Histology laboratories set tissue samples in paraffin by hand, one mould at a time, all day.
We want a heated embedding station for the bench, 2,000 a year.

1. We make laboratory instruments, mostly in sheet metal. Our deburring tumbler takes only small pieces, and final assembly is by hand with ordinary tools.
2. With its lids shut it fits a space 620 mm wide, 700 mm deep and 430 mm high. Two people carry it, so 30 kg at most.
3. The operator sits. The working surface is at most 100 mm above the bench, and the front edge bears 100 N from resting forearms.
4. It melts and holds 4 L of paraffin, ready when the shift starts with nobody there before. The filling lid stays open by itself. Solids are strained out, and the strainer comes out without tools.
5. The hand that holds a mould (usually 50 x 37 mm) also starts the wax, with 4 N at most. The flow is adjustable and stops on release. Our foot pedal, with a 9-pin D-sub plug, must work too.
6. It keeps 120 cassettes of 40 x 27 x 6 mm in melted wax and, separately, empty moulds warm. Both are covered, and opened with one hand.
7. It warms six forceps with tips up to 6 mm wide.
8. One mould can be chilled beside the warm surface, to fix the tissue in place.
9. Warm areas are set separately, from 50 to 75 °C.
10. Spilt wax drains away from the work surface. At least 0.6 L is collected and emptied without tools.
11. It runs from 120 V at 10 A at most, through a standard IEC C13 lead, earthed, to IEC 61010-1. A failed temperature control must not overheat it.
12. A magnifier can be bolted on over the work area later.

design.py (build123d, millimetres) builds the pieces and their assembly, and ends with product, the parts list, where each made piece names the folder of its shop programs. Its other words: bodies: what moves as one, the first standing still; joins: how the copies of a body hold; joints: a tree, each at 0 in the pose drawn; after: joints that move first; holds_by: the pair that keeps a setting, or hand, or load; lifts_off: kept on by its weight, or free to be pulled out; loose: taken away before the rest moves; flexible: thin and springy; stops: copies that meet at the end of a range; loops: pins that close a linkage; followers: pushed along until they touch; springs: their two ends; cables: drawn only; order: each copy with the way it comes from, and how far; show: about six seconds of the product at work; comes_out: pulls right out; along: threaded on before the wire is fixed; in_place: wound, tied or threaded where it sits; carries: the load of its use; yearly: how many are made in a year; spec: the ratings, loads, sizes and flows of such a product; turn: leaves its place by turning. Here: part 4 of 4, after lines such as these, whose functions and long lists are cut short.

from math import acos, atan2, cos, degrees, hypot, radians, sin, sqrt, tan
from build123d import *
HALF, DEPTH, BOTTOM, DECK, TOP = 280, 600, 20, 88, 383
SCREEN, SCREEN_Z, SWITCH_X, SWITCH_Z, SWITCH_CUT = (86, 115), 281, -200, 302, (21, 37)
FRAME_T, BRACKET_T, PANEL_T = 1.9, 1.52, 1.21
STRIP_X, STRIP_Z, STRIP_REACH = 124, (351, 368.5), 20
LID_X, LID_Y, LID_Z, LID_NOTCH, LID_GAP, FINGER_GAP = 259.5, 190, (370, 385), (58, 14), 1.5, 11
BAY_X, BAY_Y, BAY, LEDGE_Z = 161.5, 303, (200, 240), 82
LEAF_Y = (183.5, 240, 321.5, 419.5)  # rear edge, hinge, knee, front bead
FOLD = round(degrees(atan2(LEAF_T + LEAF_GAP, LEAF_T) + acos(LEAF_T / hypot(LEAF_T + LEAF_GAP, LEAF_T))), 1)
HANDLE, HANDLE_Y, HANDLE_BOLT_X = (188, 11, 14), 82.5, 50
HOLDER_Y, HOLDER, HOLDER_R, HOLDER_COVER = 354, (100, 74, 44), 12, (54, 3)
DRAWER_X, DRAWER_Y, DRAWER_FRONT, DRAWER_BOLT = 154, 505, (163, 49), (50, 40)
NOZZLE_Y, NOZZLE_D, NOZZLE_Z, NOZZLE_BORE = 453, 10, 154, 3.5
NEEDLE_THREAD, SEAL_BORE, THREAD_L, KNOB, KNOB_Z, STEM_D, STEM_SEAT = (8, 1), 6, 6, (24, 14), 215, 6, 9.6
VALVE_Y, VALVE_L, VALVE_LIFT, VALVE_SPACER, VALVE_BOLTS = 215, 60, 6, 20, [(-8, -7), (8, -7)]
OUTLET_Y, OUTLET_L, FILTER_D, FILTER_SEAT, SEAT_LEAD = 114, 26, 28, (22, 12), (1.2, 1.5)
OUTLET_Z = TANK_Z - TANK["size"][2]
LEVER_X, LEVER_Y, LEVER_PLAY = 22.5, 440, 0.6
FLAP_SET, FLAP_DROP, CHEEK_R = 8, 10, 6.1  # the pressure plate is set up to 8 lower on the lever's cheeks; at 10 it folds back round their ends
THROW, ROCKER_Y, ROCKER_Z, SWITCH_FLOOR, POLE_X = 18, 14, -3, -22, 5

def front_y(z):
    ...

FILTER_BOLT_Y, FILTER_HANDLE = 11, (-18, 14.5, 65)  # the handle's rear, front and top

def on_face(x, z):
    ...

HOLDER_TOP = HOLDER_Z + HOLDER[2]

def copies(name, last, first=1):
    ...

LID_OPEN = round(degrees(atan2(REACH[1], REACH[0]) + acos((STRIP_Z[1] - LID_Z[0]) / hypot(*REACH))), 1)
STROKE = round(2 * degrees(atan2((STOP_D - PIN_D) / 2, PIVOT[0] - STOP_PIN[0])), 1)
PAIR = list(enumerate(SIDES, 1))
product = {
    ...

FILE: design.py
    "show": [
        {"move": {"lid": LID_OPEN, "power": THROW}, "seconds": 1.3}, {"light": True, "seconds": 0.4},
        {"move": {"fold 1": FOLD, "fold 2": FOLD, "flow": 360}, "seconds": 1.3},
        {"move": {"lever": STROKE, "valve": VALVE_LIFT}, "seconds": 0.6}, {"move": {"lever": 0, "valve": 0}, "seconds": 0.6},
        {"move": {"drawer 1": 110, "drawer 2": 110}, "seconds": 1}, {"move": {"lid": 0, "drawer 1": 0, "drawer 2": 0, "fold 1": 0, "fold 2": 0}, "seconds": 1.2},
    ],
    "carries": [{"on": ["Tank-1"], "newtons": 35}, {"on": ["Front-1"], "newtons": 100}, {"on": ["Work plate-1"], "newtons": 50}],
    "spec": {
        "size": [2 * HALF, DEPTH + STRIP_REACH + PANEL_T, LID_Z[1]], "volts": 120, "watts": 1000, "ip": 20,
        "hot": {name: 75 for name in ("Tank heater-1", "Well heater-1", "Well heater-2", "Plate heater-1", "Holder heater-1", "Block heater-1", "Tube heater-1")},
        "flows": [{"of": "paraffin wax", "bar": 0.015, "in": (0, OUTLET_Y, OUTLET_Z + 6), "out": (0, NOZZLE_Y, NOZZLE_Z + 2), "open": {"valve": VALVE_LIFT, "flow": 360}, "shut": {"valve": 0}, "bore": 2}],
        "mates": [], "meets": ["paraffin wax", "ethanol"], "range_c": [20, 75],
        "wetted": ["Tank-1", "Tank outlet-1", "Filter-1", "Filter seal-1", "Filter mesh-1", "Filter clip-1", "Filter handle-1", *copies("Filter screw", 2), "Filter nut-1", "Lifting knob-2", "Drop tube-1", "Valve-1", "Feed tube-1", "Outlet block-1", "Needle-1", "Needle seal-1",
                   "Nozzle-1", "Work plate-1", "Plate seal-1", "Cold spot seal-1", "Drain spout-1", "Tray-1", "Tray-2", "Forceps holder-1", "Drawer pan-1", "Drawer pan-2"],
        "acts": [
            {"act": "open the tank lid", "joint": "lid", "from": 0, "to": LID_OPEN, "grip": "Tank lid-1", "at": (0, LID_Y - LID_NOTCH[1] - 1.2, LID_Z[0] + FINGER_GAP), "hold": "Chassis-1",
             "by": [["Hinge-1", "Hinge leaf-1"], "friction of the two bought torque hinges"], "curve": [[0, 9.2], [45, 8.1], [90, 5.5], [LID_OPEN, 4.8]], "source": "worked"},
            {"act": "switch on", "joint": "power", "from": 0, "to": THROW, "grip": "Rocker-1", "at": tuple((on_face(SWITCH_X, SWITCH_Z) * Pos(0, 11, 6.5)).position), "hold": "Hood-1",
             "by": [*copies("Rocker spring", 2), *[[f"Rocker plunger-{n}", f"Contact blade-{n}"] for n, _ in PAIR]], "curve": [[0, 4.7], [7, 4.2], [11, -1.3], [THROW, -2]], "source": "worked"},
            {"act": "set the flow", "joint": "flow", "from": -360, "to": 360, "grip": "Metering knob-1", "at": (KNOB[0] / 2, NOZZLE_Y, KNOB_Z + 7), "hold": "Chassis-1",
             "by": [["Needle seal-1", "Outlet block-1"]], "curve": [[-360, 40], [-340, 25], [360, 25]], "source": "worked"},
            {"act": "fold the tray lid back", "joint": "fold 1", "from": 0, "to": FOLD, "grip": "Lid handle-1", "at": (-BAY_X, LEAF_Y[2] + HANDLE_Y, DECK + 9), "hold": "Chassis-1",
             "by": [["Front leaf-1", "Deck-1"]], "curve": [[0, 3.3], [5, 5.5], [10, 3.6], [15, 1.9], [30, 1], [60, 0.5], [90, 0.1], [FOLD, -0.2]], "source": "worked"},
            {"act": "dispense wax", "joint": "lever", "from": 0, "to": STROKE, "grip": "Pressure plate-1", "at": (0, LEVER_Y, 110), "hold": "Chassis-1",
             "by": ["Lever spring-1", ["Lever-1", "Microswitch button-1"]], "curve": [[0, 1.3], [3.5, 1.7], [STROKE, 1.9]], "source": "worked"},
            {"act": "set the pressure plate's height", "joint": "height", "from": 0, "to": FLAP_SET, "grip": "Pressure plate-1", "at": (LEVER_X, LEVER_Y - 5, 110), "hold": "Lever-1",
             "by": [["Wave washer-1", "Lever-1"], ["Wave washer-2", "Lever-1"]], "curve": [[0, 12], [1, 10], [FLAP_SET, 10]], "source": "worked"},
            {"act": "flip the pressure plate", "joint": "flap", "from": 0, "to": 180, "grip": "Pressure plate-1", "at": (0, LEVER_Y, 104), "hold": "Lever-1",
             "by": [["Wave washer-1", "Pressure plate-1"], ["Wave washer-2", "Pressure plate-1"]], "curve": [[0, 1.8], [5, 1.5], [180, 1.5]], "source": "worked"},
            *[{"act": "drawer", "joint": f"drawer {n}", "from": 0, "to": 180, "grip": f"Drawer front-{n}", "at": (s * DRAWER_X, front_y(25) - 1, 25), "hold": "Chassis-1",
               "by": [[f"Drawer pan-{n}", "Chassis-1"]], "curve": [[0, 0.9], [5, 0.6], [180, 0.6]], "source": "worked"} for n, s in PAIR],
            {"act": "lift the forceps holder", "joint": "holder", "from": 0, "to": 44, "grip": "Lifting knob-1", "at": (0, HOLDER_Y, HOLDER_TOP + 17), "hold": "Chassis-1",
             "by": [], "curve": [[0, 8.2], [44, 8.2]], "source": "worked"},
            {"act": "pull the filter", "joint": "filter", "from": 0, "to": 11, "grip": "Lifting knob-2", "at": (0, OUTLET_Y, OUTLET_Z + FILTER_HANDLE[2] + 17), "hold": "Tank-1",
             "by": [["Filter seal-1", "Tank outlet-1"]], "curve": [[0, 18.4], [1, 12.4], [5, 12.4], [7, 0.6], [11, 0.6]], "source": "worked"},
        ],
    },
}
